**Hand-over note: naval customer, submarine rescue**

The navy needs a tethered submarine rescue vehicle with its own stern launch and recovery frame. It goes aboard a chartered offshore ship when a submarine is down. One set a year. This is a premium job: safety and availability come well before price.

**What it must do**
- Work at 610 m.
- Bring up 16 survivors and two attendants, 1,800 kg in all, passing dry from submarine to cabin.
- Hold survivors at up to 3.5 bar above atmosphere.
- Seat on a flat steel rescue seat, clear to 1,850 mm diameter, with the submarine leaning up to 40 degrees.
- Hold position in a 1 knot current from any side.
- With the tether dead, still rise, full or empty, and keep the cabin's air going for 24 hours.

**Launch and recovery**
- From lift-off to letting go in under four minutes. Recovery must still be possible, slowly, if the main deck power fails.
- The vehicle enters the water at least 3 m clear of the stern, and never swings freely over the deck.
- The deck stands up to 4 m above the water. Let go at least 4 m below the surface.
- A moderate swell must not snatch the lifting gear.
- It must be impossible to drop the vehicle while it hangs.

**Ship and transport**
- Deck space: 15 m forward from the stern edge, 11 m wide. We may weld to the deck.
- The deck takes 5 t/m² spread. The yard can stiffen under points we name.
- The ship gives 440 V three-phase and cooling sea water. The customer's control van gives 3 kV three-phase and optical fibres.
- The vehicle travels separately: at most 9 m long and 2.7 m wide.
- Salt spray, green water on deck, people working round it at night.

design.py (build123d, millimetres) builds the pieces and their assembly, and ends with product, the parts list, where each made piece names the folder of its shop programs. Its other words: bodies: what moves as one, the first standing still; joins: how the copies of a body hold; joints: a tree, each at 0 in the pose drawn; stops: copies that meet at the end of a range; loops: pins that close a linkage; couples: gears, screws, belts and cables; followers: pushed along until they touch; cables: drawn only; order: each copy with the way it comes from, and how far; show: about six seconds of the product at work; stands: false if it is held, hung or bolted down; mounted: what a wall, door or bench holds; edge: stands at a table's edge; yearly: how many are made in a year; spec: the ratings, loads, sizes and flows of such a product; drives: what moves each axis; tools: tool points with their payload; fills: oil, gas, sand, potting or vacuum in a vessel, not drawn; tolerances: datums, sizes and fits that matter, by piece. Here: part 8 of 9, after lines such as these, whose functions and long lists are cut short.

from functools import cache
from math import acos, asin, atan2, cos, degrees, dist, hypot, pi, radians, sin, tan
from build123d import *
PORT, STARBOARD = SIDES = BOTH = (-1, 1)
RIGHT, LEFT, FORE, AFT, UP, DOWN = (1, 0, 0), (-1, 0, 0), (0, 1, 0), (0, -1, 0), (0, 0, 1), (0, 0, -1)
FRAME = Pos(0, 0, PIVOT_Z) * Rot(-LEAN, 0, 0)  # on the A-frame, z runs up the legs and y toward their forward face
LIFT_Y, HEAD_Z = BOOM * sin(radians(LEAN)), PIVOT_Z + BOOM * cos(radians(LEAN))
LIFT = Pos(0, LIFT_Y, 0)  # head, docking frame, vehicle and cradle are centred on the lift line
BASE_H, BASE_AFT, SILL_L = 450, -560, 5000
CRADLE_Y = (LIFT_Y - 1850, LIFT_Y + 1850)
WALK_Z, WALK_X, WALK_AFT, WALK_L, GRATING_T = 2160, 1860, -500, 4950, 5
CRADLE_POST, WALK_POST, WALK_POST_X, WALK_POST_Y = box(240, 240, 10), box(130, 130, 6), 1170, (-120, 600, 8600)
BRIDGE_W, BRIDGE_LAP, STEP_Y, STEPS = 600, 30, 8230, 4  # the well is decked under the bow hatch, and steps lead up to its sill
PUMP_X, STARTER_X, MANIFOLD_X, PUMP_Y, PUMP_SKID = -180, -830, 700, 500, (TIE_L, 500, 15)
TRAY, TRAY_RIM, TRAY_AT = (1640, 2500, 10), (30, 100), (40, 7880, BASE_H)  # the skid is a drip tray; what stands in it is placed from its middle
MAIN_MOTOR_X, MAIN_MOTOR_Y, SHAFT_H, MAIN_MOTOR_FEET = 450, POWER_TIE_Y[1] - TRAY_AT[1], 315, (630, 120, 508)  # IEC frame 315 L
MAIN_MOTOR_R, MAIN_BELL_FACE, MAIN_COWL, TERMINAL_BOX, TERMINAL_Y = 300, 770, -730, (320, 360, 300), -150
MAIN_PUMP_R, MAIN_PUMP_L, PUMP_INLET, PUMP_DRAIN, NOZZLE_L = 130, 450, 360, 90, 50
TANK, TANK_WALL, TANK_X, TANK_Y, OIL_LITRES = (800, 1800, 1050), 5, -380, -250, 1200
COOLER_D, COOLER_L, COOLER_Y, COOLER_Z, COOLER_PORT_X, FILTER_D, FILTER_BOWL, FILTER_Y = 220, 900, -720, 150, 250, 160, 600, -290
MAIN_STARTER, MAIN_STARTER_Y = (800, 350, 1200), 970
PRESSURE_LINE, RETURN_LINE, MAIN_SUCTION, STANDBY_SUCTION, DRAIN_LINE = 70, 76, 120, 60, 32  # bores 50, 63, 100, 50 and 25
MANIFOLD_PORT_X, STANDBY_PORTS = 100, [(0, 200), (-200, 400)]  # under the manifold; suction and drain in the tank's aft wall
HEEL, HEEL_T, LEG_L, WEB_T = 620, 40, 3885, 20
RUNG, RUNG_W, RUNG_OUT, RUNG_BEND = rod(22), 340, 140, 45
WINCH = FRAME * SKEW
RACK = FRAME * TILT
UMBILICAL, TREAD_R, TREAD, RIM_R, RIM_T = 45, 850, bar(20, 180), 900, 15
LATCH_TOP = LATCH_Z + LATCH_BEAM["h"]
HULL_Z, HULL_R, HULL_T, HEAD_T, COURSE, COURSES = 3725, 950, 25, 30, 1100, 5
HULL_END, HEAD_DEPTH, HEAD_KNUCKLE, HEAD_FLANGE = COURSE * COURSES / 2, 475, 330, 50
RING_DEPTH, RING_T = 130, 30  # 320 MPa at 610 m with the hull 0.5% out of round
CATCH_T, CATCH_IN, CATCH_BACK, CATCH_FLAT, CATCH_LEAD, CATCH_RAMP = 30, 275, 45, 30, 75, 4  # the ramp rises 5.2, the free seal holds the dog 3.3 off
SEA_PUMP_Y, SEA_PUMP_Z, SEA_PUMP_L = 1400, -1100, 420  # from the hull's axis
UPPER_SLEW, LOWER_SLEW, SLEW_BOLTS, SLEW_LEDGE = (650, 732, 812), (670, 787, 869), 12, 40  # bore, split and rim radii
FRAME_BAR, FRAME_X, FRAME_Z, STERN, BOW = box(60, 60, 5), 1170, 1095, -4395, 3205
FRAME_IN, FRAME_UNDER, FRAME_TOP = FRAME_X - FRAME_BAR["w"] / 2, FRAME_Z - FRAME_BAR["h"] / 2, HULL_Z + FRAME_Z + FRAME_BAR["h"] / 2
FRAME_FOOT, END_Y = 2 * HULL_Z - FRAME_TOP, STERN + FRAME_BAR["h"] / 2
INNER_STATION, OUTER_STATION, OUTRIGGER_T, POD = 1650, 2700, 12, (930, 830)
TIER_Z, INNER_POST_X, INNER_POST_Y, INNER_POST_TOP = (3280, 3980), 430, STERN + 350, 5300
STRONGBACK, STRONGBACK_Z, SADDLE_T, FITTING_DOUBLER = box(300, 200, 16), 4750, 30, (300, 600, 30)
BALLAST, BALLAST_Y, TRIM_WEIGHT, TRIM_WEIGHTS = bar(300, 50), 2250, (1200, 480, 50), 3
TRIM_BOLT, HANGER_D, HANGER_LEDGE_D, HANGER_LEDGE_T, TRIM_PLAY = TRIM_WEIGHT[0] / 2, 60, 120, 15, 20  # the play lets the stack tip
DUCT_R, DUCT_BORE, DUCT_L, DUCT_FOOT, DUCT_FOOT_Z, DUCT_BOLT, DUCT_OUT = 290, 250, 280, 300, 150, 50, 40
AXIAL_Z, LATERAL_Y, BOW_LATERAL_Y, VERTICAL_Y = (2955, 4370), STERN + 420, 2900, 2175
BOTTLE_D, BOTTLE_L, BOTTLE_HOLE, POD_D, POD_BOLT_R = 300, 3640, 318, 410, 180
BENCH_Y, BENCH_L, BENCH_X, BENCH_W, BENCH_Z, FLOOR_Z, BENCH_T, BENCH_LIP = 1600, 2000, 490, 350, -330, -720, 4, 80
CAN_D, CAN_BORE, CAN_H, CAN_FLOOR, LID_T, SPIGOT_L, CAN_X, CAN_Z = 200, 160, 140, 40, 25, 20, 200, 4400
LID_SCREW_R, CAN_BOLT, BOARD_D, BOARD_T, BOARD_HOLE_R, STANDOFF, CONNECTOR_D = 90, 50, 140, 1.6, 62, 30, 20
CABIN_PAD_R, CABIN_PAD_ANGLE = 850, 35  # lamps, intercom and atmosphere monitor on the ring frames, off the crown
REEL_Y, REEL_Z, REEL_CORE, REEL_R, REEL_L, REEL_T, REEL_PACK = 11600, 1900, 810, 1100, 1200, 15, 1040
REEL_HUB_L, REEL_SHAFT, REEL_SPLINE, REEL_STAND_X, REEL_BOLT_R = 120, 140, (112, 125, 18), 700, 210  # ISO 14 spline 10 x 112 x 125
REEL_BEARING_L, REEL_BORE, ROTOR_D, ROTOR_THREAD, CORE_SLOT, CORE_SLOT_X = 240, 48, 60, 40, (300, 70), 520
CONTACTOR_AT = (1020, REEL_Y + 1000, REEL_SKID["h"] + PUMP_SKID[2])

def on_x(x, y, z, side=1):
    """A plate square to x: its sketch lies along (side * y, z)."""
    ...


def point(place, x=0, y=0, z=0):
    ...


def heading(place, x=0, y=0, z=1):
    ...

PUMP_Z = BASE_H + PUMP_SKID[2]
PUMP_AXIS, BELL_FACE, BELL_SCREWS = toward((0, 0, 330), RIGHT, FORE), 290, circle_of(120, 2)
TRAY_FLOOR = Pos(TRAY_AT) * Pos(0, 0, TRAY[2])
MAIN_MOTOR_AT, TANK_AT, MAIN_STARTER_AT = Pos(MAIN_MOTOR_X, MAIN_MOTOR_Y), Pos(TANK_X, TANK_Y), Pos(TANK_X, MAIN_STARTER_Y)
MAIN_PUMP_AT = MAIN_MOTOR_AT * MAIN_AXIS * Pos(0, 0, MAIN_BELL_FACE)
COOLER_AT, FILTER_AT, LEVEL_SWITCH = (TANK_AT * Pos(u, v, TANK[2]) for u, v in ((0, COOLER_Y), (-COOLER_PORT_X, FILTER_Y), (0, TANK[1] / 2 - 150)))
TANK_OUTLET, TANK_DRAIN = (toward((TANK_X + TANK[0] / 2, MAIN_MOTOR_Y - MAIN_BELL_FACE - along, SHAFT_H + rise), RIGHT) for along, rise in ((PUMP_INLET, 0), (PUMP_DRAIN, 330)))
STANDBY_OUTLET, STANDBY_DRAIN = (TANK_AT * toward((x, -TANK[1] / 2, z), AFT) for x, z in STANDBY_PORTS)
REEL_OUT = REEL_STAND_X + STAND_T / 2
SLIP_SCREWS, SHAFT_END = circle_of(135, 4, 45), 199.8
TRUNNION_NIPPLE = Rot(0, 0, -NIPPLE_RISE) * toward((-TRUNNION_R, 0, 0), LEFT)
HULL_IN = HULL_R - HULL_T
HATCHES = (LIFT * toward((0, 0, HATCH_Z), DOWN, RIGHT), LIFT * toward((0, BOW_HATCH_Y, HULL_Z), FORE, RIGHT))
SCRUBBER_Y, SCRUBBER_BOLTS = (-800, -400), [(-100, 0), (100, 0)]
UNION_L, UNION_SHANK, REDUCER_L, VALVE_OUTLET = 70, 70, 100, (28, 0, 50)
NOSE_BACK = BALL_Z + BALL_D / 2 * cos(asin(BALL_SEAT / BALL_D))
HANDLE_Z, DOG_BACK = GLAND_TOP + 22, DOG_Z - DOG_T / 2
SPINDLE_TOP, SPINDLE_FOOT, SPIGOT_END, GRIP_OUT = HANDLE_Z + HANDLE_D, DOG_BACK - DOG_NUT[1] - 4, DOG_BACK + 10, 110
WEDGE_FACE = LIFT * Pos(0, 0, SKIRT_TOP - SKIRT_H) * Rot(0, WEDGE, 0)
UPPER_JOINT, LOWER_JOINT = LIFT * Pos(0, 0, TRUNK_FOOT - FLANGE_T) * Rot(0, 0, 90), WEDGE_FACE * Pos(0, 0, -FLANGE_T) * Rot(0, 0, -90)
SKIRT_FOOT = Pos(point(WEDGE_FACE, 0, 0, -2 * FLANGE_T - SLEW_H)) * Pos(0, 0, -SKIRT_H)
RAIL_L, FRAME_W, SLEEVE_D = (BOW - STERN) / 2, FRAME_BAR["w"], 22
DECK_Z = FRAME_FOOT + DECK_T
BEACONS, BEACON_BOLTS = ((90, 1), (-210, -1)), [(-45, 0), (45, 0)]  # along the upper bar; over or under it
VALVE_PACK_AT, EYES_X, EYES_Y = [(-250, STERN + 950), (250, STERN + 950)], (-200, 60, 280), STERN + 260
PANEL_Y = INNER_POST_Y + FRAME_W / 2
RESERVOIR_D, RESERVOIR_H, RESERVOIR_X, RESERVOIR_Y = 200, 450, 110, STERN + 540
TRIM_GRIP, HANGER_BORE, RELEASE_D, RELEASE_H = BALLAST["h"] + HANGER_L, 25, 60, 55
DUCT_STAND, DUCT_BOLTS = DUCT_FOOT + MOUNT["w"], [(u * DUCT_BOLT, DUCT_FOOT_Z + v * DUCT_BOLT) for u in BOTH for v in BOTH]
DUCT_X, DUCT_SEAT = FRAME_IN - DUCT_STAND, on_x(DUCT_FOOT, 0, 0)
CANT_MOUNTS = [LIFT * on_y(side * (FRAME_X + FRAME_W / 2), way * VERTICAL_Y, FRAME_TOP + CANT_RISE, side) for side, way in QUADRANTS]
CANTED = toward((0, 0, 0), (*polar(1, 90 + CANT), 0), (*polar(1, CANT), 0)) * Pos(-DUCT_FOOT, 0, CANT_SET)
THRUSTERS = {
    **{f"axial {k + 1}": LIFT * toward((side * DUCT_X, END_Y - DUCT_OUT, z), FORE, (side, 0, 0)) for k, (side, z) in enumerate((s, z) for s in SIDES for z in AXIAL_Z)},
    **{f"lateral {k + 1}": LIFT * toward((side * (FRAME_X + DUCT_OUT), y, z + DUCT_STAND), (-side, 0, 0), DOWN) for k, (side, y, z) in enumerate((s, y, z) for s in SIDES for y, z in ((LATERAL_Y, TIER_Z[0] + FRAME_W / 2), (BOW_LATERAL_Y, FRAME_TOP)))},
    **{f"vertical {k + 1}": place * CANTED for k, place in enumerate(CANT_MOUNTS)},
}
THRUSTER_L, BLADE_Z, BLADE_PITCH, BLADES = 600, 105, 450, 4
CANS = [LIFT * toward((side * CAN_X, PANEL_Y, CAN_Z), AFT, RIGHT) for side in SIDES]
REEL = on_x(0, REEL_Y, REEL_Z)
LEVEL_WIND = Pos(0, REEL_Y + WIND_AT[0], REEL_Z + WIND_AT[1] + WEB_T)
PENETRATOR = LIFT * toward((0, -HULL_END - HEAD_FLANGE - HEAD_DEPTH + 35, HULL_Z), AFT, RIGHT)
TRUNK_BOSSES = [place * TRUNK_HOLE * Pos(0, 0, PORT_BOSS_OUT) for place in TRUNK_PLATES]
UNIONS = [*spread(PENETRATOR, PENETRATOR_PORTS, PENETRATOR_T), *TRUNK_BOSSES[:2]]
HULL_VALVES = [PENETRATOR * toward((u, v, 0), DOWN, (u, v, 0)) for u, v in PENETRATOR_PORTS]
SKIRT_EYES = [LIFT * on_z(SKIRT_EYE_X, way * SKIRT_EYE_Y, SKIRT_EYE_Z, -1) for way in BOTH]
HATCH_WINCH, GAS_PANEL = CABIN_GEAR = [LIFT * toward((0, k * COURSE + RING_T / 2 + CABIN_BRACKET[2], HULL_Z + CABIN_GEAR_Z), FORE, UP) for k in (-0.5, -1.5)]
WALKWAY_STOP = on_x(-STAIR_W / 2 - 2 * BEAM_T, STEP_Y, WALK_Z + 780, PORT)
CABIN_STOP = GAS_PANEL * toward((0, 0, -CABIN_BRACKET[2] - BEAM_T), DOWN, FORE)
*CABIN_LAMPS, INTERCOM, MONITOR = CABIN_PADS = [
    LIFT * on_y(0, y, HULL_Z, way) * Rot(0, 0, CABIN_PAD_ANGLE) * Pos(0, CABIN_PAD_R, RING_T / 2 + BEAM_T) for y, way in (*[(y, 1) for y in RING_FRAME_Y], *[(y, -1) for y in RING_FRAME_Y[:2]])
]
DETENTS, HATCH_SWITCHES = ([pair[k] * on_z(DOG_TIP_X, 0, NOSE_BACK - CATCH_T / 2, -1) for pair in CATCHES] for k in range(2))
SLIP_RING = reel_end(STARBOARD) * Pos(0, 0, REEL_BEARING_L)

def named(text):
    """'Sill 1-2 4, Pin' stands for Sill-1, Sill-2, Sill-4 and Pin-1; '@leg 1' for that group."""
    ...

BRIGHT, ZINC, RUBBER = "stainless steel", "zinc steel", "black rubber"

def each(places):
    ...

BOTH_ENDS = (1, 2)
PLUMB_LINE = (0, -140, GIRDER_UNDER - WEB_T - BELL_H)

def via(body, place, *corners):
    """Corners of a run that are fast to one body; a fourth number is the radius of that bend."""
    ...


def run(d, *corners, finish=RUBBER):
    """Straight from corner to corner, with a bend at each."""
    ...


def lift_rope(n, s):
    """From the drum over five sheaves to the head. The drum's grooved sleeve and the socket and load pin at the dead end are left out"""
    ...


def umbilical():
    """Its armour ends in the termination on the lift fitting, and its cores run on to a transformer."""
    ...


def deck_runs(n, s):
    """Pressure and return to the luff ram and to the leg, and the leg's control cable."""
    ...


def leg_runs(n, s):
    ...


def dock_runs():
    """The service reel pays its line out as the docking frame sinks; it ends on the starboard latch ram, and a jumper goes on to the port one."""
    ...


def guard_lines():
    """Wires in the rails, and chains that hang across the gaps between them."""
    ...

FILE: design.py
def stop_runs():
    """The 3 kV feed to the slip ring, and the stop loop from the starter box to its contactor, to the walkway's button and to the power pack."""
    x, y, z = CONTACTOR_AT

    def forward(lane):
        return via("base", Pos(), (lane, PUMP_Y + 150, 700), (lane, 1100, 700), (lane, 1400, BASE_H + 6), (lane, STEP_Y - 900, BASE_H + 6))

    return [
        run(UMBILICAL, *via("base", Pos(), (x, y - 150, z + 300), (x, y - 500, z + 300)), *via("base", SLIP_RING, (0, -800, 250), (0, -115, 250)), finish="#2a2c2e plastic"),
        run(10, *forward(STARTER_X), *via("base", Pos(), (STARTER_X, 9500, BASE_H + 6), (STARTER_X, 9800, 300), (x + 230, 9800, 300), (x + 230, 10200, 6), (x + 230, y, 6), (x + 230, y, z + 100), (x + 150, y, z + 100))),
        run(10, *forward(STARTER_X + 30), *via("base", Pos(), (STARTER_X + 30, STEP_Y - 650, WALK_Z + 20)), *via("base", WALKWAY_STOP, (150, -760, 30), (150, 0, 30), (34, 0, 30))),
        run(10, *forward(STARTER_X - 30), *via("base", Pos(STARTER_X - 30, TRAY_AT[1] + MAIN_STARTER_Y, BASE_H), (0, 0, 6), (0, 0, TRAY[2] + 250)), *via("base", TRAY_FLOOR * MAIN_STARTER_AT, (-MAIN_STARTER[0] / 2, 0, 250))),
    ]

def power_runs():
    """From the tank to both pumps, from the main pump to the deck manifold, and back through cooler and filter; then the case drains and the cables."""

    def on_deck(*corners):
        return via("base", Pos(), *corners)

    def on_pack(place, *corners):
        return via("base", TRAY_FLOOR * place, *corners)

    def over_tie(d, aft_x, fore_x):
        """Forward over the cradle's aft tie, and along the deck under the skirt."""
        tie, low, high = CRADLE_Y[0], d / 2 + 1, BASE_H + d / 2 + 1
        return on_deck((aft_x, tie - 300, high), (aft_x, tie + 300, high), (aft_x, tie + 850, low), (aft_x, tie + 1250, low), (fore_x, tie + 2450, low))

    def from_manifold(d, way, fore_x):
        x, low = MANIFOLD_X + way * MANIFOLD_PORT_X, d / 2 + 1
        return [*via("base", Pos(x, PUMP_Y, 0), (0, 0, PUMP_Z), (0, 0, 215), (0, 180, low), (0, 1500, low)), *over_tie(d, x, fore_x)]

    def from_standby(d, along, skin, port):
        x, (u, v, z) = PUMP_X + BELL_FACE + along, point(TRAY_FLOOR * port, z=NOZZLE_L)
        leaving = via("base", Pos(PUMP_X, PUMP_Y, PUMP_Z) * PUMP_AXIS, (skin, 0, BELL_FACE + along), (600, 0, BELL_FACE + along))
        return run(d, *leaving, *over_tie(d, x, u), *on_deck((u, v - 1100, d / 2 + 1), (u, v - 400, z), (u, v, z)))

    outlet, cooler_port, pump_x = MAIN_PUMP_L + NOZZLE_L, COOLER_D / 2 + NOZZLE_L, TRAY_AT[0] + MAIN_MOTOR_X
    x, y, z = point(TRAY_FLOOR * COOLER_AT, COOLER_PORT_X, -cooler_port, COOLER_Z)
    terminals = SHAFT_H + MAIN_MOTOR_R + 110
    return [
        run(MAIN_SUCTION, *on_pack(TANK_OUTLET, (0, 0, NOZZLE_L)), *on_pack(MAIN_PUMP_AT, (-MAIN_PUMP_R - NOZZLE_L, 0, PUMP_INLET))),
        from_standby(STANDBY_SUCTION, 90, 167, STANDBY_OUTLET),
        run(PRESSURE_LINE, *from_manifold(PRESSURE_LINE, STARBOARD, pump_x), *on_deck((pump_x, CRADLE_Y[1] - 700, PRESSURE_LINE / 2 + 1)), *on_pack(MAIN_PUMP_AT, (0, 0, outlet + 550), (0, 0, outlet))),
        run(RETURN_LINE, *from_manifold(RETURN_LINE, PORT, x), *on_deck((x, y - 600, RETURN_LINE / 2 + 1), (x, y - 600, z), (x, y, z))),
        run(RETURN_LINE, *on_pack(COOLER_AT, (-COOLER_PORT_X, cooler_port, COOLER_Z)), *on_pack(FILTER_AT, (0, -FILTER_D / 2 - NOZZLE_L, COOLER_Z))),
        run(DRAIN_LINE, *on_pack(MAIN_PUMP_AT, (0, MAIN_PUMP_R, PUMP_DRAIN)), *on_pack(TANK_DRAIN, (0, 0, MAIN_MOTOR_X - TANK_X - TANK[0] / 2), (0, 0, NOZZLE_L))),
        from_standby(DRAIN_LINE, 30, 161, STANDBY_DRAIN),
        run(60, *on_pack(MAIN_STARTER_AT, (MAIN_STARTER[0] / 2, 0, terminals), (MAIN_MOTOR_X - TANK_X, 0, terminals)), *on_pack(MAIN_MOTOR_AT, (0, TERMINAL_Y + TERMINAL_BOX[1] / 2, terminals))),
        run(10, *on_pack(LEVEL_SWITCH, (0, 40, 50)), *on_pack(MAIN_STARTER_AT, (0, -MAIN_STARTER[1] / 2, TANK[2] + 50))),
    ]


def base_runs():
    reel_port = (-REEL_OUT - 610, REEL_Y - 120, REEL_Z)
    return [
        run(30, *via("base", Pos(), (STARTER_X + 150, PUMP_Y, 795), (PUMP_X - 400, PUMP_Y, 795))),
        run(38, *via("base", Pos(), (PUMP_X + 480, PUMP_Y, 795), (MANIFOLD_X - 280, PUMP_Y, 795), (MANIFOLD_X - 280, PUMP_Y, 600), (MANIFOLD_X - 180, PUMP_Y, 600))),
        run(16, *via("base", Pos(), (STARTER_X, PUMP_Y - 150, 520), (STARTER_X, 270, 520), (MANIFOLD_X, 270, 520), (MANIFOLD_X, PUMP_Y - 130, 520))),
        run(10, *via("base", Pos(), (STARTER_X + 110, PUMP_Y - 150, 900), (STARTER_X + 110, -240, 900), (WALK_POST_X - 150, -240, 900), (WALK_POST_X - 150, -240, 1000), (WALK_POST_X - 34, -240, 1000))),
        *[run(32, *via("base", Pos(), (MANIFOLD_X + 180, PUMP_Y - v, 520), (950 + v, PUMP_Y - v, 520), (950 + v, 1400, BASE_H + 17), (950 + v, 9500, BASE_H + 17), (950 + v, 9900, 17), *end)) for v, end in (
            (-30, [(reel_port[0], 10000, 17), (reel_port[0], 11100, 17), (reel_port[0], 11100, REEL_Z), reel_port]),
            (30, [(1100, 10000, 17), (1100, LEVEL_WIND.position.Y, 300), (1150, LEVEL_WIND.position.Y, LEVEL_WIND.position.Z + 120), (REEL_STAND_X + 290, LEVEL_WIND.position.Y, LEVEL_WIND.position.Z + 120)]),
        )],
        *[run(10, *via("base", Pos(), (MANIFOLD_X + 180, PUMP_Y - v, 520), (950 + v, PUMP_Y - v, 520), (950 + v, 1400, BASE_H + 17), (950 + v, 9500, BASE_H + 17), (950 + v, 9900, 6), *end)) for v, end in (
            (-60, [(reel_port[0] + 35, 9970, 6), (reel_port[0] + 35, 11100, 6), (reel_port[0] + 35, 11100, REEL_Z), (reel_port[0] + 35, *reel_port[1:])]),
            (0, [(1070, 10020, 6), (1070, LEVEL_WIND.position.Y - 28, 300), (1120, LEVEL_WIND.position.Y - 28, LEVEL_WIND.position.Z + 120), (REEL_STAND_X + 290, LEVEL_WIND.position.Y - 28, LEVEL_WIND.position.Z + 120)]),
        )],
        run(UMBILICAL, *via("reel", REEL, (0, 0, REEL_OUT + SHAFT_END - ROTOR_THREAD), (0, 0, 200), (350, -400, 200), (REEL_CORE - 150, -150, CORE_SLOT_X), (REEL_CORE - REEL_T, 0, CORE_SLOT_X)), finish="#2a2c2e plastic"),
    ]


SPINE_Z, POD_END = STRONGBACK_Z + 40, -OUTER_STATION - OUTRIGGER_T / 2 - 780


def vehicle_runs(n, s):
    def aboard(d, *corners):
        return run(d, *via("vehicle", LIFT, *[(s * x, y, z) for x, y, z in corners]))

    pack, top, aft = VALVE_PACK_AT[1][1], DECK_Z + 260, VALVE_PACK_AT[1][1] - 130
    upper, lower, motor_end = HULL_Z + POD[1], HULL_Z - POD[1], END_Y - DUCT_OUT + THRUSTER_L
    plug, lateral = PANEL_Y - CAN_H - LID_T - 75, FRAME_X + DUCT_OUT - THRUSTER_L
    abeam, canted = TIER_Z[0] + FRAME_W / 2 + DUCT_STAND, [point(CANT_MOUNTS[-1] * CANTED, 0, 0, THRUSTER_L + out) for out in (200, 0)]

    def spine(x, y):
        return [(x, pack + y, top), (x, pack + y, 4770)]

    return [
        aboard(32, (POD[0], -3200, upper - 165), (POD[0], -3200, lower + 165)),
        aboard(38, (POD[0] - 110, -3550, lower), (620, -3550, lower), (620, pack, 2720), (430, pack, 2720)),
        aboard(25, (RESERVOIR_X, RESERVOIR_Y + RESERVOIR_D / 2, DECK_Z + 60), (RESERVOIR_X, aft, DECK_Z + 60)),
        aboard(25, (400, aft, 2680), (400, -3700, 2680), (DUCT_X, -3700, 2680), (DUCT_X, -3700, AXIAL_Z[0]), (DUCT_X, motor_end, AXIAL_Z[0])),
        aboard(25, (400, aft, 2800), (400, -3700, 2800), (500, -3700, AXIAL_Z[1]), (DUCT_X, -3700, AXIAL_Z[1]), (DUCT_X, motor_end, AXIAL_Z[1])),
        aboard(25, (320, aft, 2800), (320, -3850, 2800), (500, -3930, 3300), (500, LATERAL_Y, abeam), (lateral, LATERAL_Y, abeam)),
        aboard(25, *spine(270, 90), (270, -VERTICAL_Y, 4770), *[(x, -VERTICAL_Y, z) for x, _, z in canted]),
        aboard(25, *spine(235, 90), (235, VERTICAL_Y, 4770), *[(x, VERTICAL_Y, z) for x, _, z in canted]),
        aboard(25, *spine(200, 90), (200, BOW_LATERAL_Y, 4770), (300, BOW_LATERAL_Y, FRAME_TOP + DUCT_STAND), (lateral, BOW_LATERAL_Y, FRAME_TOP + DUCT_STAND)),
        aboard(14, (POD[0] - 80, POD_END, upper - 100), (POD[0] - 80, -3580, upper - 100), (330, -3700, 4000), (330, plug - 90, 4000), (CAN_X, plug - 90, CAN_Z), (CAN_X, plug, CAN_Z)),
        aboard(14, (CAN_X, plug, CAN_Z), (CAN_X, plug - 70, CAN_Z), (350, plug - 70, 4050), (350, plug - 70, 3500), (240, -3750, 3300), (240, -3750, 2800), (240, aft, 2800)),
        aboard(14, (CAN_X, plug, CAN_Z), (CAN_X, plug - 50, CAN_Z), (370, plug - 20, 3730), (0, -3550, HULL_Z), (0, point(PENETRATOR, 0, 0, 120)[1] - LIFT_Y, HULL_Z)),
        aboard(14, (POD[0] - 165, 2020, lower), (720, 2020, 2585), (720, -2850, 2585), (500, -3000, 2750), (90, -3300, 3100), (0, -3480, HULL_Z), (0, point(PENETRATOR, 0, 0, 120)[1] - LIFT_Y, HULL_Z)),
        aboard(10, (POD[0] - 165, 2100, lower), (TRIM_BOLT, 2100, lower - 60), (TRIM_BOLT, 2100, FRAME_FOOT + 30), (TRIM_BOLT, BALLAST_Y - RELEASE_D / 2, FRAME_FOOT + 30)),
        run(4, *via("vehicle", CANS[n - 1], (0, 0, CAN_H), (0, 0, CAN_H - SPIGOT_L - STANDOFF))),
        run(10, *via("vehicle", LIFT, (0, point(PENETRATOR, 0, 0, 20)[1] - LIFT_Y, HULL_Z), (0, -HULL_END - 300, HULL_Z), (s * 240, -HULL_END, HULL_Z + FLOOR_Z + 20), (s * 240, SCRUBBER_Y[n - 1] + 100 - BENCH_Y, HULL_Z + FLOOR_Z + 20), (s * 160, SCRUBBER_Y[n - 1] + 100 - BENCH_Y, HULL_Z + FLOOR_Z + 20))),
    ]


def skirt_and_sensor_runs():
    plug, feed = PANEL_Y - CAN_H - LID_T - 75, VALVE_PACK_AT[1][1] + 130

    def slack_loop(x):
        """A bight long enough for the lower slew drive to go half round the skirt either way."""
        return (x, feed, 2690), (x, -2900, 2690), (x, -2500, 2600), (x, -1000, 2600, 120), (x, -1000, 2350, 120), (x, -2650, 2350, 250), (x, -2650, 1780, 250)

    def from_can(s, *corners):
        return run(10, *via("vehicle", LIFT, (s * CAN_X, plug, CAN_Z), (s * CAN_X, plug - 40, CAN_Z), *corners))

    return [
        run(10, *via("vehicle", LIFT, (285, feed, 2690), (285, -2920, 2690), (685, -2430, 2550), (685, 680, 2550)), *via("vehicle", UPPER_JOINT, (UPPER_SLEW[2] + 76, -170, 185), (UPPER_SLEW[2] + 76, -65, 185))),
        run(10, *via("vehicle", LIFT, *slack_loop(-285)), *via("upper wedge", LOWER_JOINT, (LOWER_SLEW[2] + 300, 0, 235), (LOWER_SLEW[2] + 111, 0, 235))),
        run(25, *via("vehicle", LIFT, (250, feed, 2690), (250, -2900, 2690), (660, -2400, 2550), (660, 700, 2550)), *via("vehicle", UPPER_JOINT, (UPPER_SLEW[2] + 76, -200, 150), (UPPER_SLEW[2] + 76, -65, 150))),
        run(25, *via("vehicle", LIFT, *slack_loop(-250)), *via("upper wedge", LOWER_JOINT, (LOWER_SLEW[2] + 300, 0, 150), (LOWER_SLEW[2] + 141, 0, 150))),
        *[from_can(s, (x + 30, plug - 10, 3900), (x, EYES_Y - 35, 3100), (x, EYES_Y - 35, DECK_Z + 305)) for x, s in zip(EYES_X, (PORT, PORT, STARBOARD))],
        *[from_can(1 if x > 0 else -1, (x, END_Y + 110, TIER_Z[1] + way * 230), (x, END_Y + 55, TIER_Z[1] + way * 230)) for x, way in BEACONS],
        run(32, *via("vehicle", LIFT, (165 - POD[0], -3390, HULL_Z + POD[1]), (POD[0] - 165, -3390, HULL_Z + POD[1]))),
        run(12, *via("vehicle", LIFT, (-POD[0], -2900, HULL_Z + POD[1] - 165), (-1120, -2900, HULL_Z + 300), (-1120, -2900, 2680), (-800, -2900, 2570), (-800, -600, 2570)), *via("vehicle", TRUNK_BOSSES[2], (0, 0, 185), (0, 0, 75))),
        *[run(8, *via("vehicle", TRUNK_BOSSES[2], (0, 0, -25), (0, 0, -90)), *via("vehicle", place, (-90, -way * 95, -80), (-90, -way * 95, 60), (0, -way * 95, 60), (0, -way * 50, 60))) for way, place in zip(BOTH, SKIRT_EYES)],
        *[run(10, *via("vehicle", PENETRATOR, (0, 0, 20), (0, 0, -250)), *via("vehicle", place, *end)) for place, end in ((CABIN_STOP, [(120, -150, 30), (120, 0, 30), (34, 0, 30)]), (GAS_PANEL, [(-200, 0, 50), (-40, 0, 50)]))],
    ]


def gas_and_water_runs():
    feed, bottle, panel = VALVE_PACK_AT[1][1] + 130, -BOTTLE_L / 2, Vector(point(GAS_PANEL, 0, 0, 50)) - LIFT.position
    upper, lower, suction = HULL_Z + POD[1], HULL_Z - POD[1], HULL_Z + SEA_PUMP_Z

    def aboard(*corners):
        return via("vehicle", LIFT, *corners)

    def outside(union, length=UNION_L):
        return via("vehicle", union, (0, 0, length + 60), (0, 0, length))

    runs = [
        run(25, *aboard((-330, feed, 2690), (-330, -2900, 2690), (-660, -2400, 2550), (-660, 1300, 2550), (-300, 1300, HULL_Z + SEA_PUMP_Z), (-110, 1300, HULL_Z + SEA_PUMP_Z))),
        run(25, *aboard((0, SEA_PUMP_Y - SEA_PUMP_L, suction)), *outside(UNIONS[4])),
        run(25, *via("vehicle", UNIONS[4], (0, 0, -UNION_SHANK), (0, 0, -170)), *aboard((0, 560, point(SKIRT_FOOT)[2]))),
        run(12, *outside(UNIONS[5])[::-1], *aboard((620, -620, 2640), (0, -1100, 2690), (0, -2900, 2690), (0, -3415, 3300)), *outside(UNIONS[2]), finish=BRIGHT),
        run(5, *via("vehicle", HATCH_WINCH, (0, 0, 76)), *via("dog 1", HATCHES[0], (0, 0, DOG_BACK - GRIP_OUT - RUNG["d"] / 2)), finish="dark steel"),
    ]
    for s, union in zip((STARBOARD, PORT), UNIONS):
        runs.append(run(12, *aboard((s * POD[0], bottle, upper), (s * POD[0], -1880, upper), (s * 700, -1880, upper), (s * 130, -1880, 4760), (s * 130, -3100, 4700), (s * 100, -3415, 4100)), *outside(union, REDUCER_L), finish=BRIGHT))
        runs.append(run(12, *aboard((s * POD[0], bottle, lower), (s * POD[0], -1880, lower), (s * 760, -1880, 2620), (s * 130, -2200, 2700), (s * 130, -3000, 2700), (s * 130, -3415, 3400)), *outside(union, REDUCER_L), finish=BRIGHT))
    for x, valve in zip((60, -60, -140, 140), HULL_VALVES):
        runs.append(run(12, *via("vehicle", valve, VALVE_OUTLET, (abs(x) + 30, 0, VALVE_OUTLET[2])), *aboard((x, -HULL_END - 380, panel.Z - 120), (x, panel.Y, panel.Z - 120), (x, panel.Y, panel.Z - 40)), finish=BRIGHT))
    return runs


def cabin_runs():
    """From the penetrator along the ring frames to the lamps, the intercom and the monitor, and along the floor's edge to the hatch switches."""
    def inboard(*corners):
        return run(8, *via("vehicle", PENETRATOR, (0, 0, 20), (0, 0, -250)), *corners)

    def overhead(pad):
        lane = (90, HULL_IN - RING_DEPTH - CABIN_PAD_R - 12, 18)
        x, _, z = point(pad, *lane)
        return [*via("vehicle", LIFT, (x, -HULL_END, z)), *via("vehicle", pad, lane, (90, 0, 18), (33 if pad in CABIN_LAMPS else 50, 0, 18))]

    floor, wall, plug = HULL_Z + FLOOR_Z + 10, (-19, -65), NOSE_BACK - CATCH_T - 12
    return [
        *[inboard(*overhead(pad)) for pad in CABIN_PADS],
        *[inboard(*via("vehicle", LIFT, (-300, -HULL_END, floor), *way), *via("vehicle", switch, (*wall, 330), (*wall, plug - 22), (0, 0, plug - 22), (0, 0, plug))) for switch, way in zip(HATCH_SWITCHES, (
            [(-300, -580, floor)],
            [(-300, -580, floor), (-400, -400, floor), (-400, 400, floor), (-300, 580, floor), (-300, HULL_END, floor)],
        ))],
    ]


# Supplies, none of them shown:
#   440 V 400 A from the ship to the power pack's starter, and on to its motor, 355 A (60 cable). The ship's sea water goes to the oil cooler's bonnet.
#   210 bar, 470 l/min from the power pack to the deck manifold (70 line), and back through cooler and filter to the tank (76).
#     The deck pump stands by with 76 l/min (38), to recover the vehicle at a sixth of the speed.
#     Both draw from under the tank's oil level (120, 60) and drain their cases to it (32). The load-sensing line along the 70 one isn't drawn
#     The manifold feeds the luff rams (50 hoses), the reel and level wind (32), and each leg's valve block (38).
#     That block feeds the winch motor and its spring-applied brake (38), the drum's own brake (16), the swing ram (25),
#     and the latch ram through the service reel (25, 32).
#     Where one hose is drawn to a motor or a ram, it is a twin hose with pressure and return
#   440 V 63 A from the ship to the starter box: the deck pump (30 cable), and 24 V 20 A through the safety relay.
#     24 V goes to the deck manifold (16) and to each leg's junction box (25), and from there to the valve block,
#     the tensiometer (14), the lamps (12), the encoders (10), and the stroke transducers, end switches and dock cameras along their hoses.
#     Either emergency stop, on deck or on the walkway (10), drops the relay: every valve centres, the brakes set, the latches spring shut,
#     and the umbilical's contactor opens (10), which stops the vehicle's pumps, and so its thrusters and slew drives.
#     The power pack's contactor opens with it (10), as it does when the tank's switch reads low or hot oil (10).
#   3 kV 40 A three-phase and two fibres from the ship's control van, through the contactor box, the slip ring and the umbilical to the two transformers.
#     A multiplexer in each turns the fibre into RS-485 for the valve driver board, and takes the video and sonar signals back.
#     The cabin's emergency stop (10, 14) opens the pump contactors in both. The port one feeds the skirt's lamp and camera, 2.8 A (12).
#     Each passes 3 kV 13 A to its pump unit (32), and 24 V 60 A to its electronics can (14).
#     Each pump feeds a valve pack (38), and each pack six thrusters and one slew drive, the port one the dewatering pump too (25).
#     An oil reservoir on each pack's return side (25) keeps the pack, the pump and the motors' cases 0.7 bar over the sea.
#     Each can's valve driver board works its pack's eight coils, 1 A each, reads the slew encoder (10),
#     and feeds one lamp, one sonar and the camera, 3.6 A at most (10), all behind its 15 A fuse.
#   24 V 200 Ah from the battery pods through the hull's penetrator (14) to the scrubbers (10), the four cabin lamps, the intercom and the
#     atmosphere monitor (8), 4.5 A in all, whatever the umbilical does. Speech, the readings and the two hatch switches (8) go
#     to the pilot through the multiplexers, and the pump's flood valve opens only while the floor hatch's switch reads dogged.
#     Guarded switches on the gas panel (10) send each pod's current to its own release bolt (10), either of which drops all the weights,
#     and along the umbilical's tail to the cable cutter.
#   Oxygen from the port bottles and air from the starboard ones, reduced to 15 bar outside the penetrator, to the gas panel (12).
#     These two lines, the vent and the sea inlet each have a hull valve inside the penetrator.
#   Once the skirt sits on the seat, the dewatering pump empties it through a dip hose (25), and the gas panel vents it to the cabin (12).
#     The hatch opens when both sides stand level; the pump's flood valve lets the sea back in to let go.
#     Without power, a hand valve on the gas panel joins the penetrator's sea inlet to the vent pipe (12).
#   Each supply cable has an earth core; the slew drives come with the face seals for their flanges. Neither is drawn
CABLES = [
    umbilical(),
    run(8, *via("head", LIFT, PLUMB_LINE), *via("dock", LIFT, (*PLUMB_LINE[:2], LATCH_TOP + WEB_T)), finish="dark steel"),
    *base_runs(),
    *power_runs(),
    *stop_runs(),
    *guard_lines(),
    *dock_runs(),
    *skirt_and_sensor_runs(),
    *gas_and_water_runs(),
    *cabin_runs(),
    *[cable for n, side in each(SIDES) for cable in (lift_rope(n, side), *deck_runs(n, side), *leg_runs(n, side), *vehicle_runs(n, side))],
]


# ======== Order of assembly: a step is 'copies < the way they come from, and how far', and groups are built aside

WAYS = {
    "up": UP, "down": DOWN, "fore": FORE, "aft": AFT, "port": LEFT, "starboard": RIGHT,
    "tip": heading(FRAME), "heel": heading(FRAME, 0, 0, -1), "front": heading(FRAME, *FORE), "back": heading(FRAME, *AFT),
    "drumfore": heading(WINCH, *FORE), "drumaft": heading(WINCH, *AFT), "racktip": heading(RACK), "rackheel": heading(RACK, *DOWN),
    "over": heading(WEDGE_FACE), "under": heading(WEDGE_FACE, *DOWN),
    "portup": heading(CANT_MOUNTS[0] * CANTED, *RIGHT), "starboardup": heading(CANT_MOUNTS[-1] * CANTED, *RIGHT),
    **{f"boss{n}": heading(place) for n, place in each(TRUNK_BOSSES)}, "armtip": heading(FRAME * on_x(0, 0, 0) * TRUNNION_NIPPLE),
}


def steps(table):
    listed = []
    for entry in table.strip().replace("\n", ";").split(";"):
        copies, _, moves = entry.partition("<")
        words, step = moves.split(), {"put": named(copies)}
        if words == ["wound"]:
            step["in_place"] = "wound"
        elif len(words) == 2:
            step.update({"from": WAYS[words[0]], "travel": int(words[1])})
        elif words:
            step["path"] = [[round(v * int(far), 3) for v in WAYS[way]] for way, far in zip(words[::2], words[1::2])]
        listed.append(step)
    return listed


def group(name, table):
    return {"group": name, "steps": steps(table)}


def unit(name, copies):
    return {"group": name, "steps": [{"put": named(copies)}]}


ORDER = [
    group("pump set", """
        Pump skid; Deck motor < up 50; Deck pump < starboard 50; Pump bolt 1-2 < port 70 up 250; Pump starter < up 50; Deck manifold < up 50
        Pump bolt 3-8 < down 100
    """),
    group("pedestal 1", """
        Pedestal foot 1; Pedestal cheek 1-2 < up 50; Pedestal housing 1 < port 50; Pedestal housing 2 < starboard 50; Pedestal rib 1 < port 400
        Pedestal rib 2 < fore 300; Pedestal rib 3 < starboard 400; Pedestal rib 4 < fore 300
    """),
    group("pedestal 2", """
        Pedestal foot 2; Pedestal cheek 3-4 < up 50; Pedestal housing 3 < starboard 50; Pedestal housing 4 < port 50; Pedestal rib 5 < port 400
        Pedestal rib 6 < fore 300; Pedestal rib 7 < starboard 400; Pedestal rib 8 < fore 300
    """),
    group("pedestal 3", "Pedestal foot 3; Pedestal cheek 5-6 < up 50"),
    group("pedestal 4", "Pedestal foot 4; Pedestal cheek 7-8 < up 50"),
    group("reel", """
        Reel core 1; Reel core 2 < aft 50; Reel core 3 < down 750; Reel flange 1 < port 50; Reel flange 2 < port 50; Reel flange 3 < starboard 50
        Reel flange 4 < starboard 50; Reel hub 1 < port 100; Reel hub 2 < starboard 100; Umbilical coil < wound
    """),
    unit("reel drive", "Reel drive, Reel drive shaft"),
    unit("reel bearing", "Reel bearing, Reel stub shaft"),
    unit("slip ring", "Slip ring, Slip ring rotor"),
    unit("level wind", "Level wind rail, Level wind carriage"),
    group("umbilical winch", """
        Winch skid 1; Winch tie 1 < starboard 50; Winch skid 2 < starboard 50; Winch tie 2 < up 250; Contactor shelf < up 50
        Winch stand 1 < up 50; Winch cheek 1 < up 50
        @reel drive < port 200; @reel < starboard 150; Winch stand 2 < up 50; Winch cheek 2 < up 50; Level wind post 1-2 < up 50
        Level wind seat 1-2 < up 150; @reel bearing < starboard 200; Reel screw 1-6 < port 900; Reel screw 7-12 < starboard 700; @level wind < up 50
        Level wind bolt 1-4 < up 250; @slip ring < starboard 100; Slip ring screw 1-4 < starboard 450; Umbilical contactor < up 50
        Pump bolt 9-10 < down 60 starboard 400
    """),
    group("aft floor", "Cabin floor 1; Scrubber 1-2 < up 50; Scrubber bolt 1-4 < down 50"),
    group("coaming 1", """
        Floor neck; Hatch seat 1 < down 50; Trunk collar 1 < up 300; Trunk collar 2 < up 350; Hatch catch 1-2 < down 100; Dog stop 1-2 < up 250; Hatch lug 1-2 < down 50
        Hatch stop 1 < port 100
    """),
    group("coaming 2", "Bow neck; Hatch seat 2 < fore 50; Hatch catch 3-4 < fore 100; Dog stop 3-4 < aft 200; Hatch lug 3-4 < fore 50; Hatch stop 2 < port 100; Stay lug < fore 50"),
    group("spindle 1", "Hatch spindle 1; Dog shim 1 < up 350; Spindle O-ring 1-2 < port 100; Hatch handle 1 < fore 350; Dog key 1 < starboard 50"),
    group("dog 1", "Hatch dog 1; Dog grip 1 < up 50"),
    group("hatch 1", "Hatch ring 1; Hatch dome 1 < down 50; Hatch knuckle 1 < starboard 50; Hatch gland 1 < up 200; @spindle 1 < down 300; Dog shim 2 < up 150; Hatch seal 1 < up 200"),
    group("spindle 2", "Hatch spindle 2; Dog shim 3 < aft 350; Spindle O-ring 3-4 < up 100; Hatch handle 2 < up 350; Dog key 2 < starboard 50"),
    group("dog 2", "Hatch dog 2; Dog grip 2 < aft 50"),
    group("hatch 2", "Hatch ring 2; Hatch dome 2 < fore 50; Hatch knuckle 2 < starboard 50; Stay arm < fore 50; Hatch gland 2 < aft 200; @spindle 2 < fore 300; Dog shim 4 < aft 150; Hatch seal 2 < aft 200"),
    *[unit(f"detent {n}", f"Detent {n}, Detent ball {n}") for n in BOTH_ENDS],
    unit("hatch stay", "Stay plunger, Stay pin"),
    group("drop weights", "Trim weight 3; Trim weight 2 < up 50; Trim weight 1 < up 50; Weight hanger 1 < port 100; Weight hanger 2 < starboard 100"),
    unit("upper slew", "Upper slew drive, Upper slew ring"),
    group("upper wedge", """
        Tall wedge shell 1; Short wedge shell 1 < port 50; Crown flange 1 < up 50; Crown flange 2 < up 100; Upper wedge flange 1 < under 50
        Upper wedge flange 2 < under 100
    """),
    unit("lower slew", "Lower slew drive, Lower slew ring"),
    group("lower wedge", """
        Tall wedge shell 2; Short wedge shell 2 < starboard 50; Lower wedge flange 1 < over 50; Lower wedge flange 2 < over 100
        Mating flange 1 < down 50; Mating flange 2 < down 100; Mating land 1 < down 50; Mating land 2 < down 100; Mating seal < down 50
        Seal clamp 1 < down 60; Seal clamp 2 < down 60; Seal bolt 1-24 < down 100
    """),
    group("lid 1", """
        Electronics lid 1; Lid O-ring 1 < fore 50; Connector 1 < aft 50; Standoff 1-3 < fore 50; Valve driver board 1 < fore 50
        Board screw 1-3 < fore 50
    """),
    group("bottle 1", "@lid 1; Electronics can 1 < fore 100; Lid screw 1-6 < aft 100"),
    group("lid 2", """
        Electronics lid 2; Lid O-ring 2 < fore 50; Connector 2 < aft 50; Standoff 4-6 < fore 50; Valve driver board 2 < fore 50
        Board screw 4-6 < fore 50
    """),
    group("bottle 2", "@lid 2; Electronics can 2 < fore 100; Lid screw 7-12 < aft 100"),
    *[unit(f"thruster {n}", f"Thruster {n}, Propeller {n}") for n, _ in each(THRUSTERS)],
    group("aft head", "Aft head; Penetrator < aft 100; Connector 3 < aft 50; Gas reducer 1-2 < aft 110; Hull union 1-2 < aft 110; Hull valve 1-4 < fore 550"),

    group("vehicle", """
        Keel plate; Hull plate 1 < up 50; Hull plate 2-3 < aft 1150; Hull plate 4 < up 550; Hull plate 5 < port 1000; Hull plate 6 < fore 50
        Hull plate 7 < up 550; Hull plate 8 < port 1000; Hull plate 9 < aft 50; Hull plate 10 < starboard 1000; Hull plate 11 < port 1000
        Hull plate 12 < fore 50; Hull plate 13 < starboard 1000; Hull plate 14 < port 1000; Ring frame 1 < fore 3350; Ring frame 2-3 < fore 3350
        Ring frame 4 < fore 2250; Ring frame 5 < aft 1150; Cabin frame 2 < aft 2050; Ring frame 6 < aft 1150; Ring frame 7 < fore 1150
        Cabin frame 3 < fore 2050; Ring frame 8 < fore 1150; Cabin frame 1 < aft 350; Cabin frame 4 < fore 350; Bench 1 < aft 2200
        Bench 2 < fore 2200; Bench 3 < aft 2200; Bench 4 < fore 2200; Cabin bracket 2 < down 390 fore 4450; Stop plate 3 < aft 1200
        Emergency stop 3 < aft 1200; Stop screw 5-6 < aft 1200; Gas panel < fore 4400
        Cabin screw 5-8 < fore 4450; Cabin bracket 1 < fore 260 down 1900; Hatch winch < fore 3300; Cabin screw 1-4 < fore 3350
        Cabin pad 1 3 < aft 100 down 400 aft 2300; Cabin pad 2 4 < aft 100 down 400 fore 2500; Cabin pad 5 < fore 100 down 400 fore 3300
        Cabin lamp 1 3 < aft 100 down 400 aft 2300; Cabin lamp 2 4 < aft 100 down 400 fore 2500; Intercom < fore 100 down 400 fore 3300
        Pad screw 1-2 5-6 < aft 100 down 400 aft 2300; Pad screw 3-4 7-8 < aft 100 down 400 fore 2500; Pad screw 9-10 < fore 100 down 400 fore 3300
        Cabin pad 6 < fore 100 down 400 fore 2500; Atmosphere monitor < fore 100 down 400 fore 2500; Pad screw 11-12 < fore 100 down 400 fore 2500
        @aft floor < up 490 aft 2200; Cabin floor 2 < fore 2200; Bow head < fore 50; @coaming 1 < down 250; @coaming 2 < fore 150
        Trunk plate 1 < fore 250; Trunk plate 2 < down 400; Trunk plate 3 < down 400; Union boss 1 < boss1 100 fore 200 down 400
        Union boss 2 < boss2 100 starboard 400; Connector boss < boss3 100 port 400; Trunk flange 1 < down 50; Trunk flange 2 < down 100
        @detent 1 < down 550; @detent 2 < fore 150; Hatch switch 1 < down 550; Hatch switch 2 < fore 150
        Water bag 1-2 < up 310 starboard 490 fore 6000; Water bag 3-4 < up 310 port 490 fore 6000; Water bag bolt 1-4 < down 110 starboard 270 up 400 fore 5700
        Water bag bolt 5-8 < down 110 port 270 up 400 fore 5700
        @hatch 1 < port 100 down 700; @hatch 2 < port 217 fore 200; @dog 1 < up 950 aft 3000; @dog 2 < aft 6100
        Dog nut 1 < up 48 aft 100 up 900 aft 2800; Dog nut 2 < aft 48 up 100 aft 6000
        @aft head < aft 250; Hatch pin 1 < aft 200; Hatch pin 2 < down 200
        Hatch pin cap 1 < fore 50; Hatch pin cap 2 < up 50; Hatch pin bolt 1 < fore 50; Hatch pin bolt 2 < up 50
        @hatch stay < up 100
        Trunk shelf < starboard 60 down 100; Saddle 1-3 < up 150; Strongback < up 50; Fitting doubler < up 50; Fitting collar < up 50; Lift fitting < up 150
        Float rail 1 < port 50; Float rail 2 < starboard 50; Outrigger 1-4 < down 600; Outrigger 5-8 < up 600; Outrigger 9-12 < down 600
        Outrigger 13-16 < up 600; Frame post 1-4 < port 50; Bottom rail 2 < down 50; Frame post 5 < up 50; Frame post 6-9 < starboard 50
        Bottom rail 4 < down 50; Frame post 10 < up 50; Bottom rail 1 < port 100; Bottom rail 3 < starboard 100; Aft top rail 1-2 < up 50
        Fore top rail 1-2 < up 100; Thruster post 1 < port 100; Thruster post 2 < starboard 100; Side bar 1 < port 100; Side bar 2 < starboard 100
        Cross bar 1 < aft 100; Cross bar 2 < up 100; Cross bar 3 < fore 100; Cross bar 4 < up 100; Cross bar 5 < aft 100; Cross bar 6 < up 100
        Beacon bar < aft 100; Thruster mount 1-4 < aft 250; Thruster mount 5 < port 250; Thruster mount 7 < starboard 250; Thruster mount 6 8 < up 50
        Canted mount 1-2 < port 250; Canted mount 3-4 < starboard 250; Frame eye 1-4 < aft 100
        Frame sleeve 1-2 < down 70 aft 50; Frame sleeve 3-4 < up 70 aft 50; Skid 1 < port 200; Skid 2 < port 200; Skid 3 < starboard 200
        Skid 4 < starboard 200; Bumper 1-2 < down 250; Bumper 3 < fore 200; Ballast bar < down 200; Pump hanger < down 50; Anode 1-6 < down 200
        Machinery deck < up 258 port 2400; Inner post 1-2 < up 2300; Inner bar 1-5 < aft 100; Electronics panel < up 1150; Anode 7 < up 1150; Guard loop < aft 100
        Camera bracket 1-3 < up 330 tip 250; Float shelf 1-3 < up 50; Camera 4 < down 350; Lamp 5 < starboard 20 down 350
        Lamp bolt 6-7 < up 35 starboard 90 down 400; Connector 4 < boss3 50 port 200 down 600; @upper slew < down 300; Inner slew screw 1-12 < down 200; @upper wedge < down 50
        Outer slew screw 1-7 < up 140 port 850; Outer slew screw 8-12 < up 140 starboard 500; @lower slew < under 300
        Inner slew screw 13-24 < under 200; @lower wedge < under 50; Outer slew screw 13-14 17-18 < over 1050
        Outer slew screw 15-16 19 24 < over 150 starboard 1050; Outer slew screw 20-21 < over 150 fore 700; Outer slew screw 22-23 < over 150 aft 850
        Gas bottle 1-4 < fore 5100; Bottle clamp 1 < aft 290 port 100; Bottle clamp 2 < fore 290 port 100; Bottle clamp 3 < aft 290 up 500
        Bottle clamp 4 < fore 290 up 350; Bottle clamp 5 < aft 290 starboard 100; Bottle clamp 6 < fore 290 starboard 100
        Bottle clamp 7 < aft 290 up 500; Bottle clamp 8 < fore 290 up 350; Pump unit 1 < aft 60 port 600; Pump unit 2 < aft 60 starboard 600
        Transformer 1-2 < aft 600
        Release bolt 1 < up 270 port 50 up 60 port 650; Release bolt 2 < up 270 starboard 50 up 60 starboard 650
        Weight pad 1-2 < down 50; @drop weights < down 250; Release nut 1-2 < down 50; Battery pod 1 < aft 91 port 150
        Battery pod 2 < aft 91 starboard 150; Pod bolt 1 4 6-7 < fore 60 down 300
        Pod bolt 2-3 5 8-16 < fore 60 up 300; Pod bolt 17-24 < fore 600; Valve pack 1-2 < aft 270 up 50; Valve pack bolt 1-4 < down 100
        @bottle 1 < aft 400; @bottle 2 < aft 50; Can bolt 1-4 < fore 50 up 50
        Hull union 3 < boss1 100 port 600 down 600; Hull union 4 < boss2 100 starboard 200 down 400; Dewatering pump < down 250
        Pod bolt 25-26 < fore 60 down 50; Camera 1 < aft 50; Lamp 1-2 < aft 50; Lamp bolt 1-3 < fore 287 up 50
        Oil reservoir 1-2 < up 50; Reservoir bolt 1-4 < down 100; Sonar 1-2 < aft 150
        Sonar bolt 1-2 < down 100 aft 50; Sonar bolt 3-4 < up 100 aft 50; @thruster 1 < aft 650; @thruster 2 < aft 650; @thruster 3 < aft 650
        @thruster 4 < aft 650; @thruster 5 < port 650; @thruster 6 < up 50; @thruster 7 < starboard 650; @thruster 8 < up 50; @thruster 9 < starboardup 300 up 500
        @thruster 10 < starboardup 300 up 500; @thruster 11 < portup 300 up 500; @thruster 12 < portup 300 up 500; Thruster bolt 1-8 < port 100
        Thruster bolt 9-16 < starboard 100; Thruster bolt 17-24 < down 110 port 300; Thruster bolt 25-32 < down 110 starboard 300
        Thruster bolt 33-40 < portup 100; Thruster bolt 41-48 < starboardup 100
        Side float 1-5 < port 50; Side float 6-10 < starboard 50; Float washer 1-10 < port 50; Float washer 11-20 < starboard 50
        Side float bolt 1-10 < port 250; Side float bolt 11-20 < starboard 250; Top float 1-3 < up 50; Float washer 21-26 < up 50
        Top float bolt 1-6 < up 450
    """),
    group("dock", """
        Dock sill 1; Dock post 1 < up 50; Latch beam 1 < starboard 50; Dock post 2 < starboard 50; Dock sill 2 < down 50; Dock strut 1-4 < up 50
        Dock beam 1-2 < up 50; Dock beam end 1 3 < aft 50; Dock beam end 2 4 < fore 50
        Dock socket 1 < aft 50; Dock socket 2 < fore 50; Dock socket 3 < aft 50; Dock socket 4 < fore 50
        Latch beam 2 < fore 200; Latch floor < down 50; Dock sheave bracket 1 < port 50; Dock sheave bracket 2 < starboard 50
        Dock yoke 1-2 < port 950; Dock yoke 3-4 < starboard 950; Face boss 1-2 < aft 50; Sheave cheek 1-4 < up 50
        Fairlead throat < down 50; Fairlead flare < down 50; Fairlead mouth < down 50; Horn clasp 1-4 < port 300; Horn clasp 5-8 < starboard 300
        Guide horn 1-4 < down 300; Buffer pad 1-4 < down 50; Camera mast 1-2 < up 50; Camera 2-3 < up 200
        Camera bolt 1 < port 50 up 150; Camera bolt 2 < starboard 50 up 150; Dock buffer 1-4 < down 50; Dock sheave 1-2 < up 400; Axle 1 < port 200
        Axle 2 < starboard 200; Axle cap 1-2 < up 200; Axle bolt 1 < starboard 60 up 50; Axle bolt 2 < port 60 up 50
        Axle keeper bolt 1 < port 60; Axle keeper bolt 2 < starboard 60
    """),
    unit("latch ram 1", "Latch ram 1, Latch ram rod 1"),
    group("latch 1", "@latch ram 1; Latch bolt 1 < starboard 100"),
    unit("latch ram 2", "Latch ram 2, Latch ram rod 2"),
    group("latch 2", "@latch ram 2; Latch bolt 2 < port 100"),
    group("leg 1", """
        Leg shin 1; Leg stiffener 2 < heel 1300; Leg stiffener 1 < heel 1000; Leg stiffener 3 < tip 1200
        Leg diaphragm 1 < tip 50; Leg thigh 1 < tip 50; Splice flange 1 < tip 50; Heel plate 1 < heel 50; Heel cheek 1-2 < heel 50
        Eye boss 1 < port 300; Heel rib 1-2 < port 200; Heel rib 3-4 < starboard 200; Ram doubler 1 < front 50; Ram lug 1-2 < front 50
        Ladder strip 1 < back 50; Ladder strip 2-3 < back 50; Ladder strip 4 < back 50; Rung 1-17 < back 50; Aft winch stand 1 < port 50
        Ram doubler 3 < port 50; Fore winch stand 1 < front 250; Stand back 1 < drumaft 50; Stand rib 1-4 < drumaft 350; Stand rim 1 < drumaft 300; Stand face 1 < drumaft 100
        Motor bracket 1 < port 50; Motor rib 1-2 < drumaft 500
        Gear guard 1 < front 400; Compensator shelf 1 < port 50; Compensator steady 1 < port 50
        Accumulator rack 1 < port 850; Turn bracket 1 < port 50; Shelf gusset 1-2 < port 550; Turn bracket tie 1 < port 250
        Lamp bridge < back 200; Compensator gusset 1-2 < port 850
        Sheave cheek 5-6 < tip 50; Gauge bracket 1 < port 50; Padeye 3 < front 50; Main bush 1 < port 150; Main bush 2 < starboard 150; Grease nipple 1 < up 30 fore 50
    """),
    group("leg 2", """
        Leg shin 2; Leg stiffener 5 < heel 1300; Leg stiffener 4 < heel 1000; Leg stiffener 6 < tip 1200
        Leg diaphragm 2 < tip 50; Leg thigh 2 < tip 50; Splice flange 2 < tip 50; Heel plate 2 < heel 50; Heel cheek 3-4 < heel 50
        Eye boss 2 < port 300; Heel rib 5-6 < port 200; Heel rib 7-8 < starboard 200; Ram doubler 2 < front 50; Ram lug 3-4 < front 50
        Ladder strip 5 < back 50; Ladder strip 6-7 < back 50; Ladder strip 8 < back 50; Rung 18-34 < back 50; Aft winch stand 2 < starboard 50
        Ram doubler 4 < starboard 50; Fore winch stand 2 < front 250; Stand back 2 < drumaft 50; Stand rib 5-8 < drumaft 350; Stand rim 2 < drumaft 300; Stand face 2 < drumaft 100
        Motor bracket 2 < starboard 50; Motor rib 3-4 < drumaft 500
        Gear guard 2 < front 400; Compensator shelf 2 < starboard 50; Compensator steady 2 < starboard 50
        Accumulator rack 2 < starboard 850; Turn bracket 2 < starboard 50; Shelf gusset 3-4 < starboard 550; Turn bracket tie 2 < starboard 250
        Compensator gusset 3-4 < starboard 850
        Sheave cheek 7-8 < tip 50; Gauge bracket 2 < starboard 50; Padeye 4 < front 50; Main bush 3 < starboard 150; Main bush 4 < port 150
        Grease nipple 2 < up 30 fore 50
    """),
    group("portal", """
        Crossbeam; Crossbeam stiffener 1 < port 1150; Crossbeam stiffener 2 < port 750; Crossbeam stiffener 3 < starboard 1150
        Crossbeam stiffener 4 < starboard 750; Crossbeam diaphragm 1 < port 50; Crossbeam diaphragm 2 < starboard 50
        Knee face 1 < back 50; Knee face 2 < front 50
        Knee face 3 < back 50; Knee face 4 < front 50; Knee inner wall 1 < port 550; Knee inner wall 2 < starboard 550; Knee haunch 1-2 < tip 800
        Knee stiffener 1-2 < port 550; Knee stiffener 3-4 < starboard 550
        Knee outer wall 1 < port 50; Knee outer wall 2 < starboard 50; Knee top 1-2 < tip 50; Knee slope 1-2 < tip 200; Splice flange 3-4 < heel 50
        Corner cheek 1-2 < port 200; Corner cheek 3-4 < starboard 200; Head lug 1-4 < heel 50; Trunnion arm 1-4 < back 50; Rung 35-40 < back 50
        Lamp deck < tip 50; Beam rail < tip 50; Lamp bracket 1-2 < tip 50; Padeye 1 < port 50; Padeye 2 < starboard 50; Pipe cleat 1-8 < back 50
        Trunnion bush 1 3 < starboard 100 back 250; Trunnion bush 2 4 < port 100 back 250; Grease nipple 8-11 < armtip 50
    """),
    unit("winch drive 1", "Winch drive 1, Winch drive shaft 1"),
    unit("winch drive 2", "Winch drive 2, Winch drive shaft 2"),
    group("drum 1", """
        Drum hub 1; Drum flange 1 < drumaft 100; Drum barrel 1 < front 650; Drum flange 2 < drumfore 200; Drum wheel 1 < drumfore 200
        Wheel bolt 1-8 < drumfore 200; Main bush 5 < drumfore 150; Main bush 6 < drumaft 150; Rope coil 1 < wound
    """),
    group("drum 2", """
        Drum hub 2; Drum flange 3 < drumaft 100; Drum barrel 2 < front 650; Drum flange 4 < drumfore 200; Drum wheel 2 < drumfore 200
        Wheel bolt 9-16 < drumfore 200; Main bush 7 < drumfore 150; Main bush 8 < drumaft 150; Rope coil 2 < wound
    """),
    unit("compensator 1", "Compensator barrel 1, Compensator rod 1"),
    unit("compensator 2", "Compensator barrel 2, Compensator rod 2"),
    group("crosshead 1", "Crosshead 1; Sheave cheek 9-10 < tip 50"),
    group("crosshead 2", "Crosshead 2; Sheave cheek 11-12 < tip 50"),
    group("A-frame", """
        @leg 1; @portal < tip 50; @leg 2 < heel 50; Splice bolt 1-4 8-12 16-24 < tip 1250; Splice bolt 5-7 13-15 < tip 140 up 2400
        Splice nut 1-4 10 12 22 24 < heel 40 port 5350; Splice nut 5-8 13-16 < heel 6650; Splice nut 9 11 21 23 < heel 40 back 200
        Splice nut 17-20 < heel 40 starboard 100
        Lamp 3-4 < up 150; Lamp bolt 4-5 < front 100; Junction box 1-2 < back 50; Junction screw 1-8 < back 250; @winch drive 1 < drumaft 150
        @winch drive 2 < drumaft 150; Winch drive bolt 1-24 < drumfore 250; Drum brake 1 < port 900; Drum brake 2 < starboard 900
        Drum brake bolt 1-8 < drumaft 400; @drum 1 < port 800; @drum 2 < starboard 800; Drum axle 1-2 < drumfore 850
        Grease nipple 3-4 < drumfore 50; Drum axle bolt 1-4 < drumfore 100; Winch pinion 1-2 < drumfore 250; Axle cap 3-4 < drumfore 100
        Axle bolt 3-4 < drumfore 100; @compensator 1 < racktip 1150; @compensator 2 < racktip 1150; Compensator bolt 1 < rackheel 90 port 450
        Compensator bolt 2 < rackheel 80 port 450; Compensator bolt 3 < rackheel 90 starboard 450; Compensator bolt 4 < rackheel 80 starboard 450
        Winch valve block 1-2 < back 300; Compensator bolt 5 7 < racktip 90 up 1000; Compensator bolt 6 8 < racktip 80 up 1100
        Accumulator 1-2 < port 400; Accumulator 3-4 < starboard 400; Accumulator bolt 1 < rackheel 100 port 300
        Accumulator bolt 2 < rackheel 90 port 200; Accumulator bolt 3 < rackheel 100 starboard 300; Accumulator bolt 4 < rackheel 90 starboard 200
        @crosshead 1 < tip 50; @crosshead 2 < tip 50; Crosshead bolt 1-2 < racktip 150; Small sheave 1-4 < back 500; Large sheave 1 < port 500
        Large sheave 2 < starboard 500; Axle 3 < port 200; Axle 4 < starboard 200; Axle cap 5-6 < up 200; Axle bolt 5 < starboard 60 up 50
        Axle bolt 6 < port 60 up 50; Axle 5 < port 200; Axle 6 < starboard 200; Axle 7-8 < back 200; Axle cap 7-10 < front 650
        Axle bolt 7 < starboard 60 fore 50; Axle bolt 8 < port 60 fore 50; Axle bolt 9-10 < front 100; Line tensiometer 1-2 < tip 50
        Tensiometer bolt 1-2 < heel 70 port 200; Tensiometer bolt 3-4 < heel 70 starboard 200; Axle keeper bolt 3 5 < port 60
        Axle keeper bolt 4 6 < starboard 60; Axle keeper bolt 7-8 < back 400; Lamp 6 < back 100; Lamp bolt 8 < front 35 tip 100 back 300
        Beam manifold < back 50; Manifold screw 1-2 < back 150
    """),
    unit("luff ram 1", "Luff ram barrel 1, Luff ram rod 1"),
    unit("luff ram 2", "Luff ram barrel 2, Luff ram rod 2"),
    group("umbilical sheave", """
        Eye boss 3; Umbilical sheave side 1 < starboard 300; Umbilical sheave side 2-3 < starboard 300; Umbilical sheave side 4 < starboard 100
        Umbilical sheave tread 1 < fore 550; Umbilical sheave tread 2 < up 950; Grease nipple 7 < up 268 heel 800; Umbilical sheave tread 3 < down 950
        Main bush 13 < starboard 150; Main bush 14 < port 150
    """),
    unit("service reel", "Service reel, Service reel drum"),
    group("tower tie", "Tower tie; Tie sleeve < port 950"),
    group("head", """
        Side girder 1; Sheave girder < starboard 50; Side girder 2 < starboard 50; Girder stiffener 1 5 < aft 250; Girder stiffener 2 6 < aft 150
        Girder stiffener 3 7 < fore 250; Girder stiffener 4 8 < fore 150; Light girder 1-3 < up 250; Tower stem 1-2 < up 50
        Stem gusset 1-2 < port 300; Stem gusset 3-4 < starboard 300; Rope guide arm 1 < port 50; Rope guide arm 2 < starboard 50
        Rope guide 1 < port 50; Rope guide 2 < starboard 50; Tower foot 1-2 < up 50; Stem bracket 1 3 5 7 < aft 100; Stem bracket 2 4 6 8 < fore 100
        Tower side 1-4 < up 50; Tower boss 1 < port 400
        Tower boss 2 < starboard 400; Tower face 1 < aft 100; Tower face 2 < fore 100; Tower face 3 < aft 100; Tower face 4 < fore 100
        Swing lug 1-4 < aft 50; Upper cross brace 1 < aft 200; Brace node < starboard 50; Upper cross brace 2 < aft 750
        Lower cross brace 1-2 < aft 750; @tower tie < aft 150; Anchor box 1 < port 50; Anchor box 2 < starboard 50; Anchor plate 1-2 < up 350
        Anchor floor 1-2 < fore 650; Tower gusset 1 3 < aft 200; Tower gusset 2 4 < fore 200; Swing rib 1-4 < aft 200; Face boss 3-6 < aft 50
        Head sheave cheek 1-4 < fore 400; Guide post 1-4 < down 50; Guide collar 1-4 < down 400; Guide nose 1-4 < down 50; Post stay 1-2 < port 200
        Post stay 3-4 < starboard 200; Stage beam 1-3 < up 50; Stage edge < aft 50; Stage rib 1-6 < up 150; Stage plate < up 50; Stage stay 1 < port 200
        Stage stay 2 < starboard 200; Sheave post 1-3 < up 50; Sheave lug 1-2 < up 50; Service reel seat < up 50
        Bellmouth plate < down 50; Guard hanger 1-4 < down 50
        Guard ring < down 50; Bellmouth throat < down 350; Bellmouth < down 350; Bellmouth bolt 1-2 < up 250; Bellmouth bolt 3-4 < up 200 tip 250
        Main bush 9 < starboard 120 up 50
        Main bush 10 < port 150; Main bush 11 < port 120 up 50; Main bush 12 < starboard 150; Grease nipple 5-6 < up 50; @umbilical sheave < up 300
        Thrust washer 1-2 < up 1200; Fork pin 5 < starboard 400; Pin cap 7 < port 50; Pin bolt 7 < port 100; Large sheave 3-4 < up 550; Axle 9-10 < aft 200
        Axle cap 11-12 < fore 50; Axle bolt 11-12 < fore 100; Axle keeper bolt 9-10 < aft 60; Pin keeper bolt 7 < starboard 100
        @service reel < up 50; Service reel bolt 1 3 < down 60 aft 100 down 50; Service reel bolt 2 4 < down 60 fore 100
    """),
    unit("swing ram 1", "Swing ram barrel 1, Swing ram rod 1"),
    unit("swing ram 2", "Swing ram barrel 2, Swing ram rod 2"),
    group("gate", "Gate rail; Gate stop 1-2 < down 1200"),
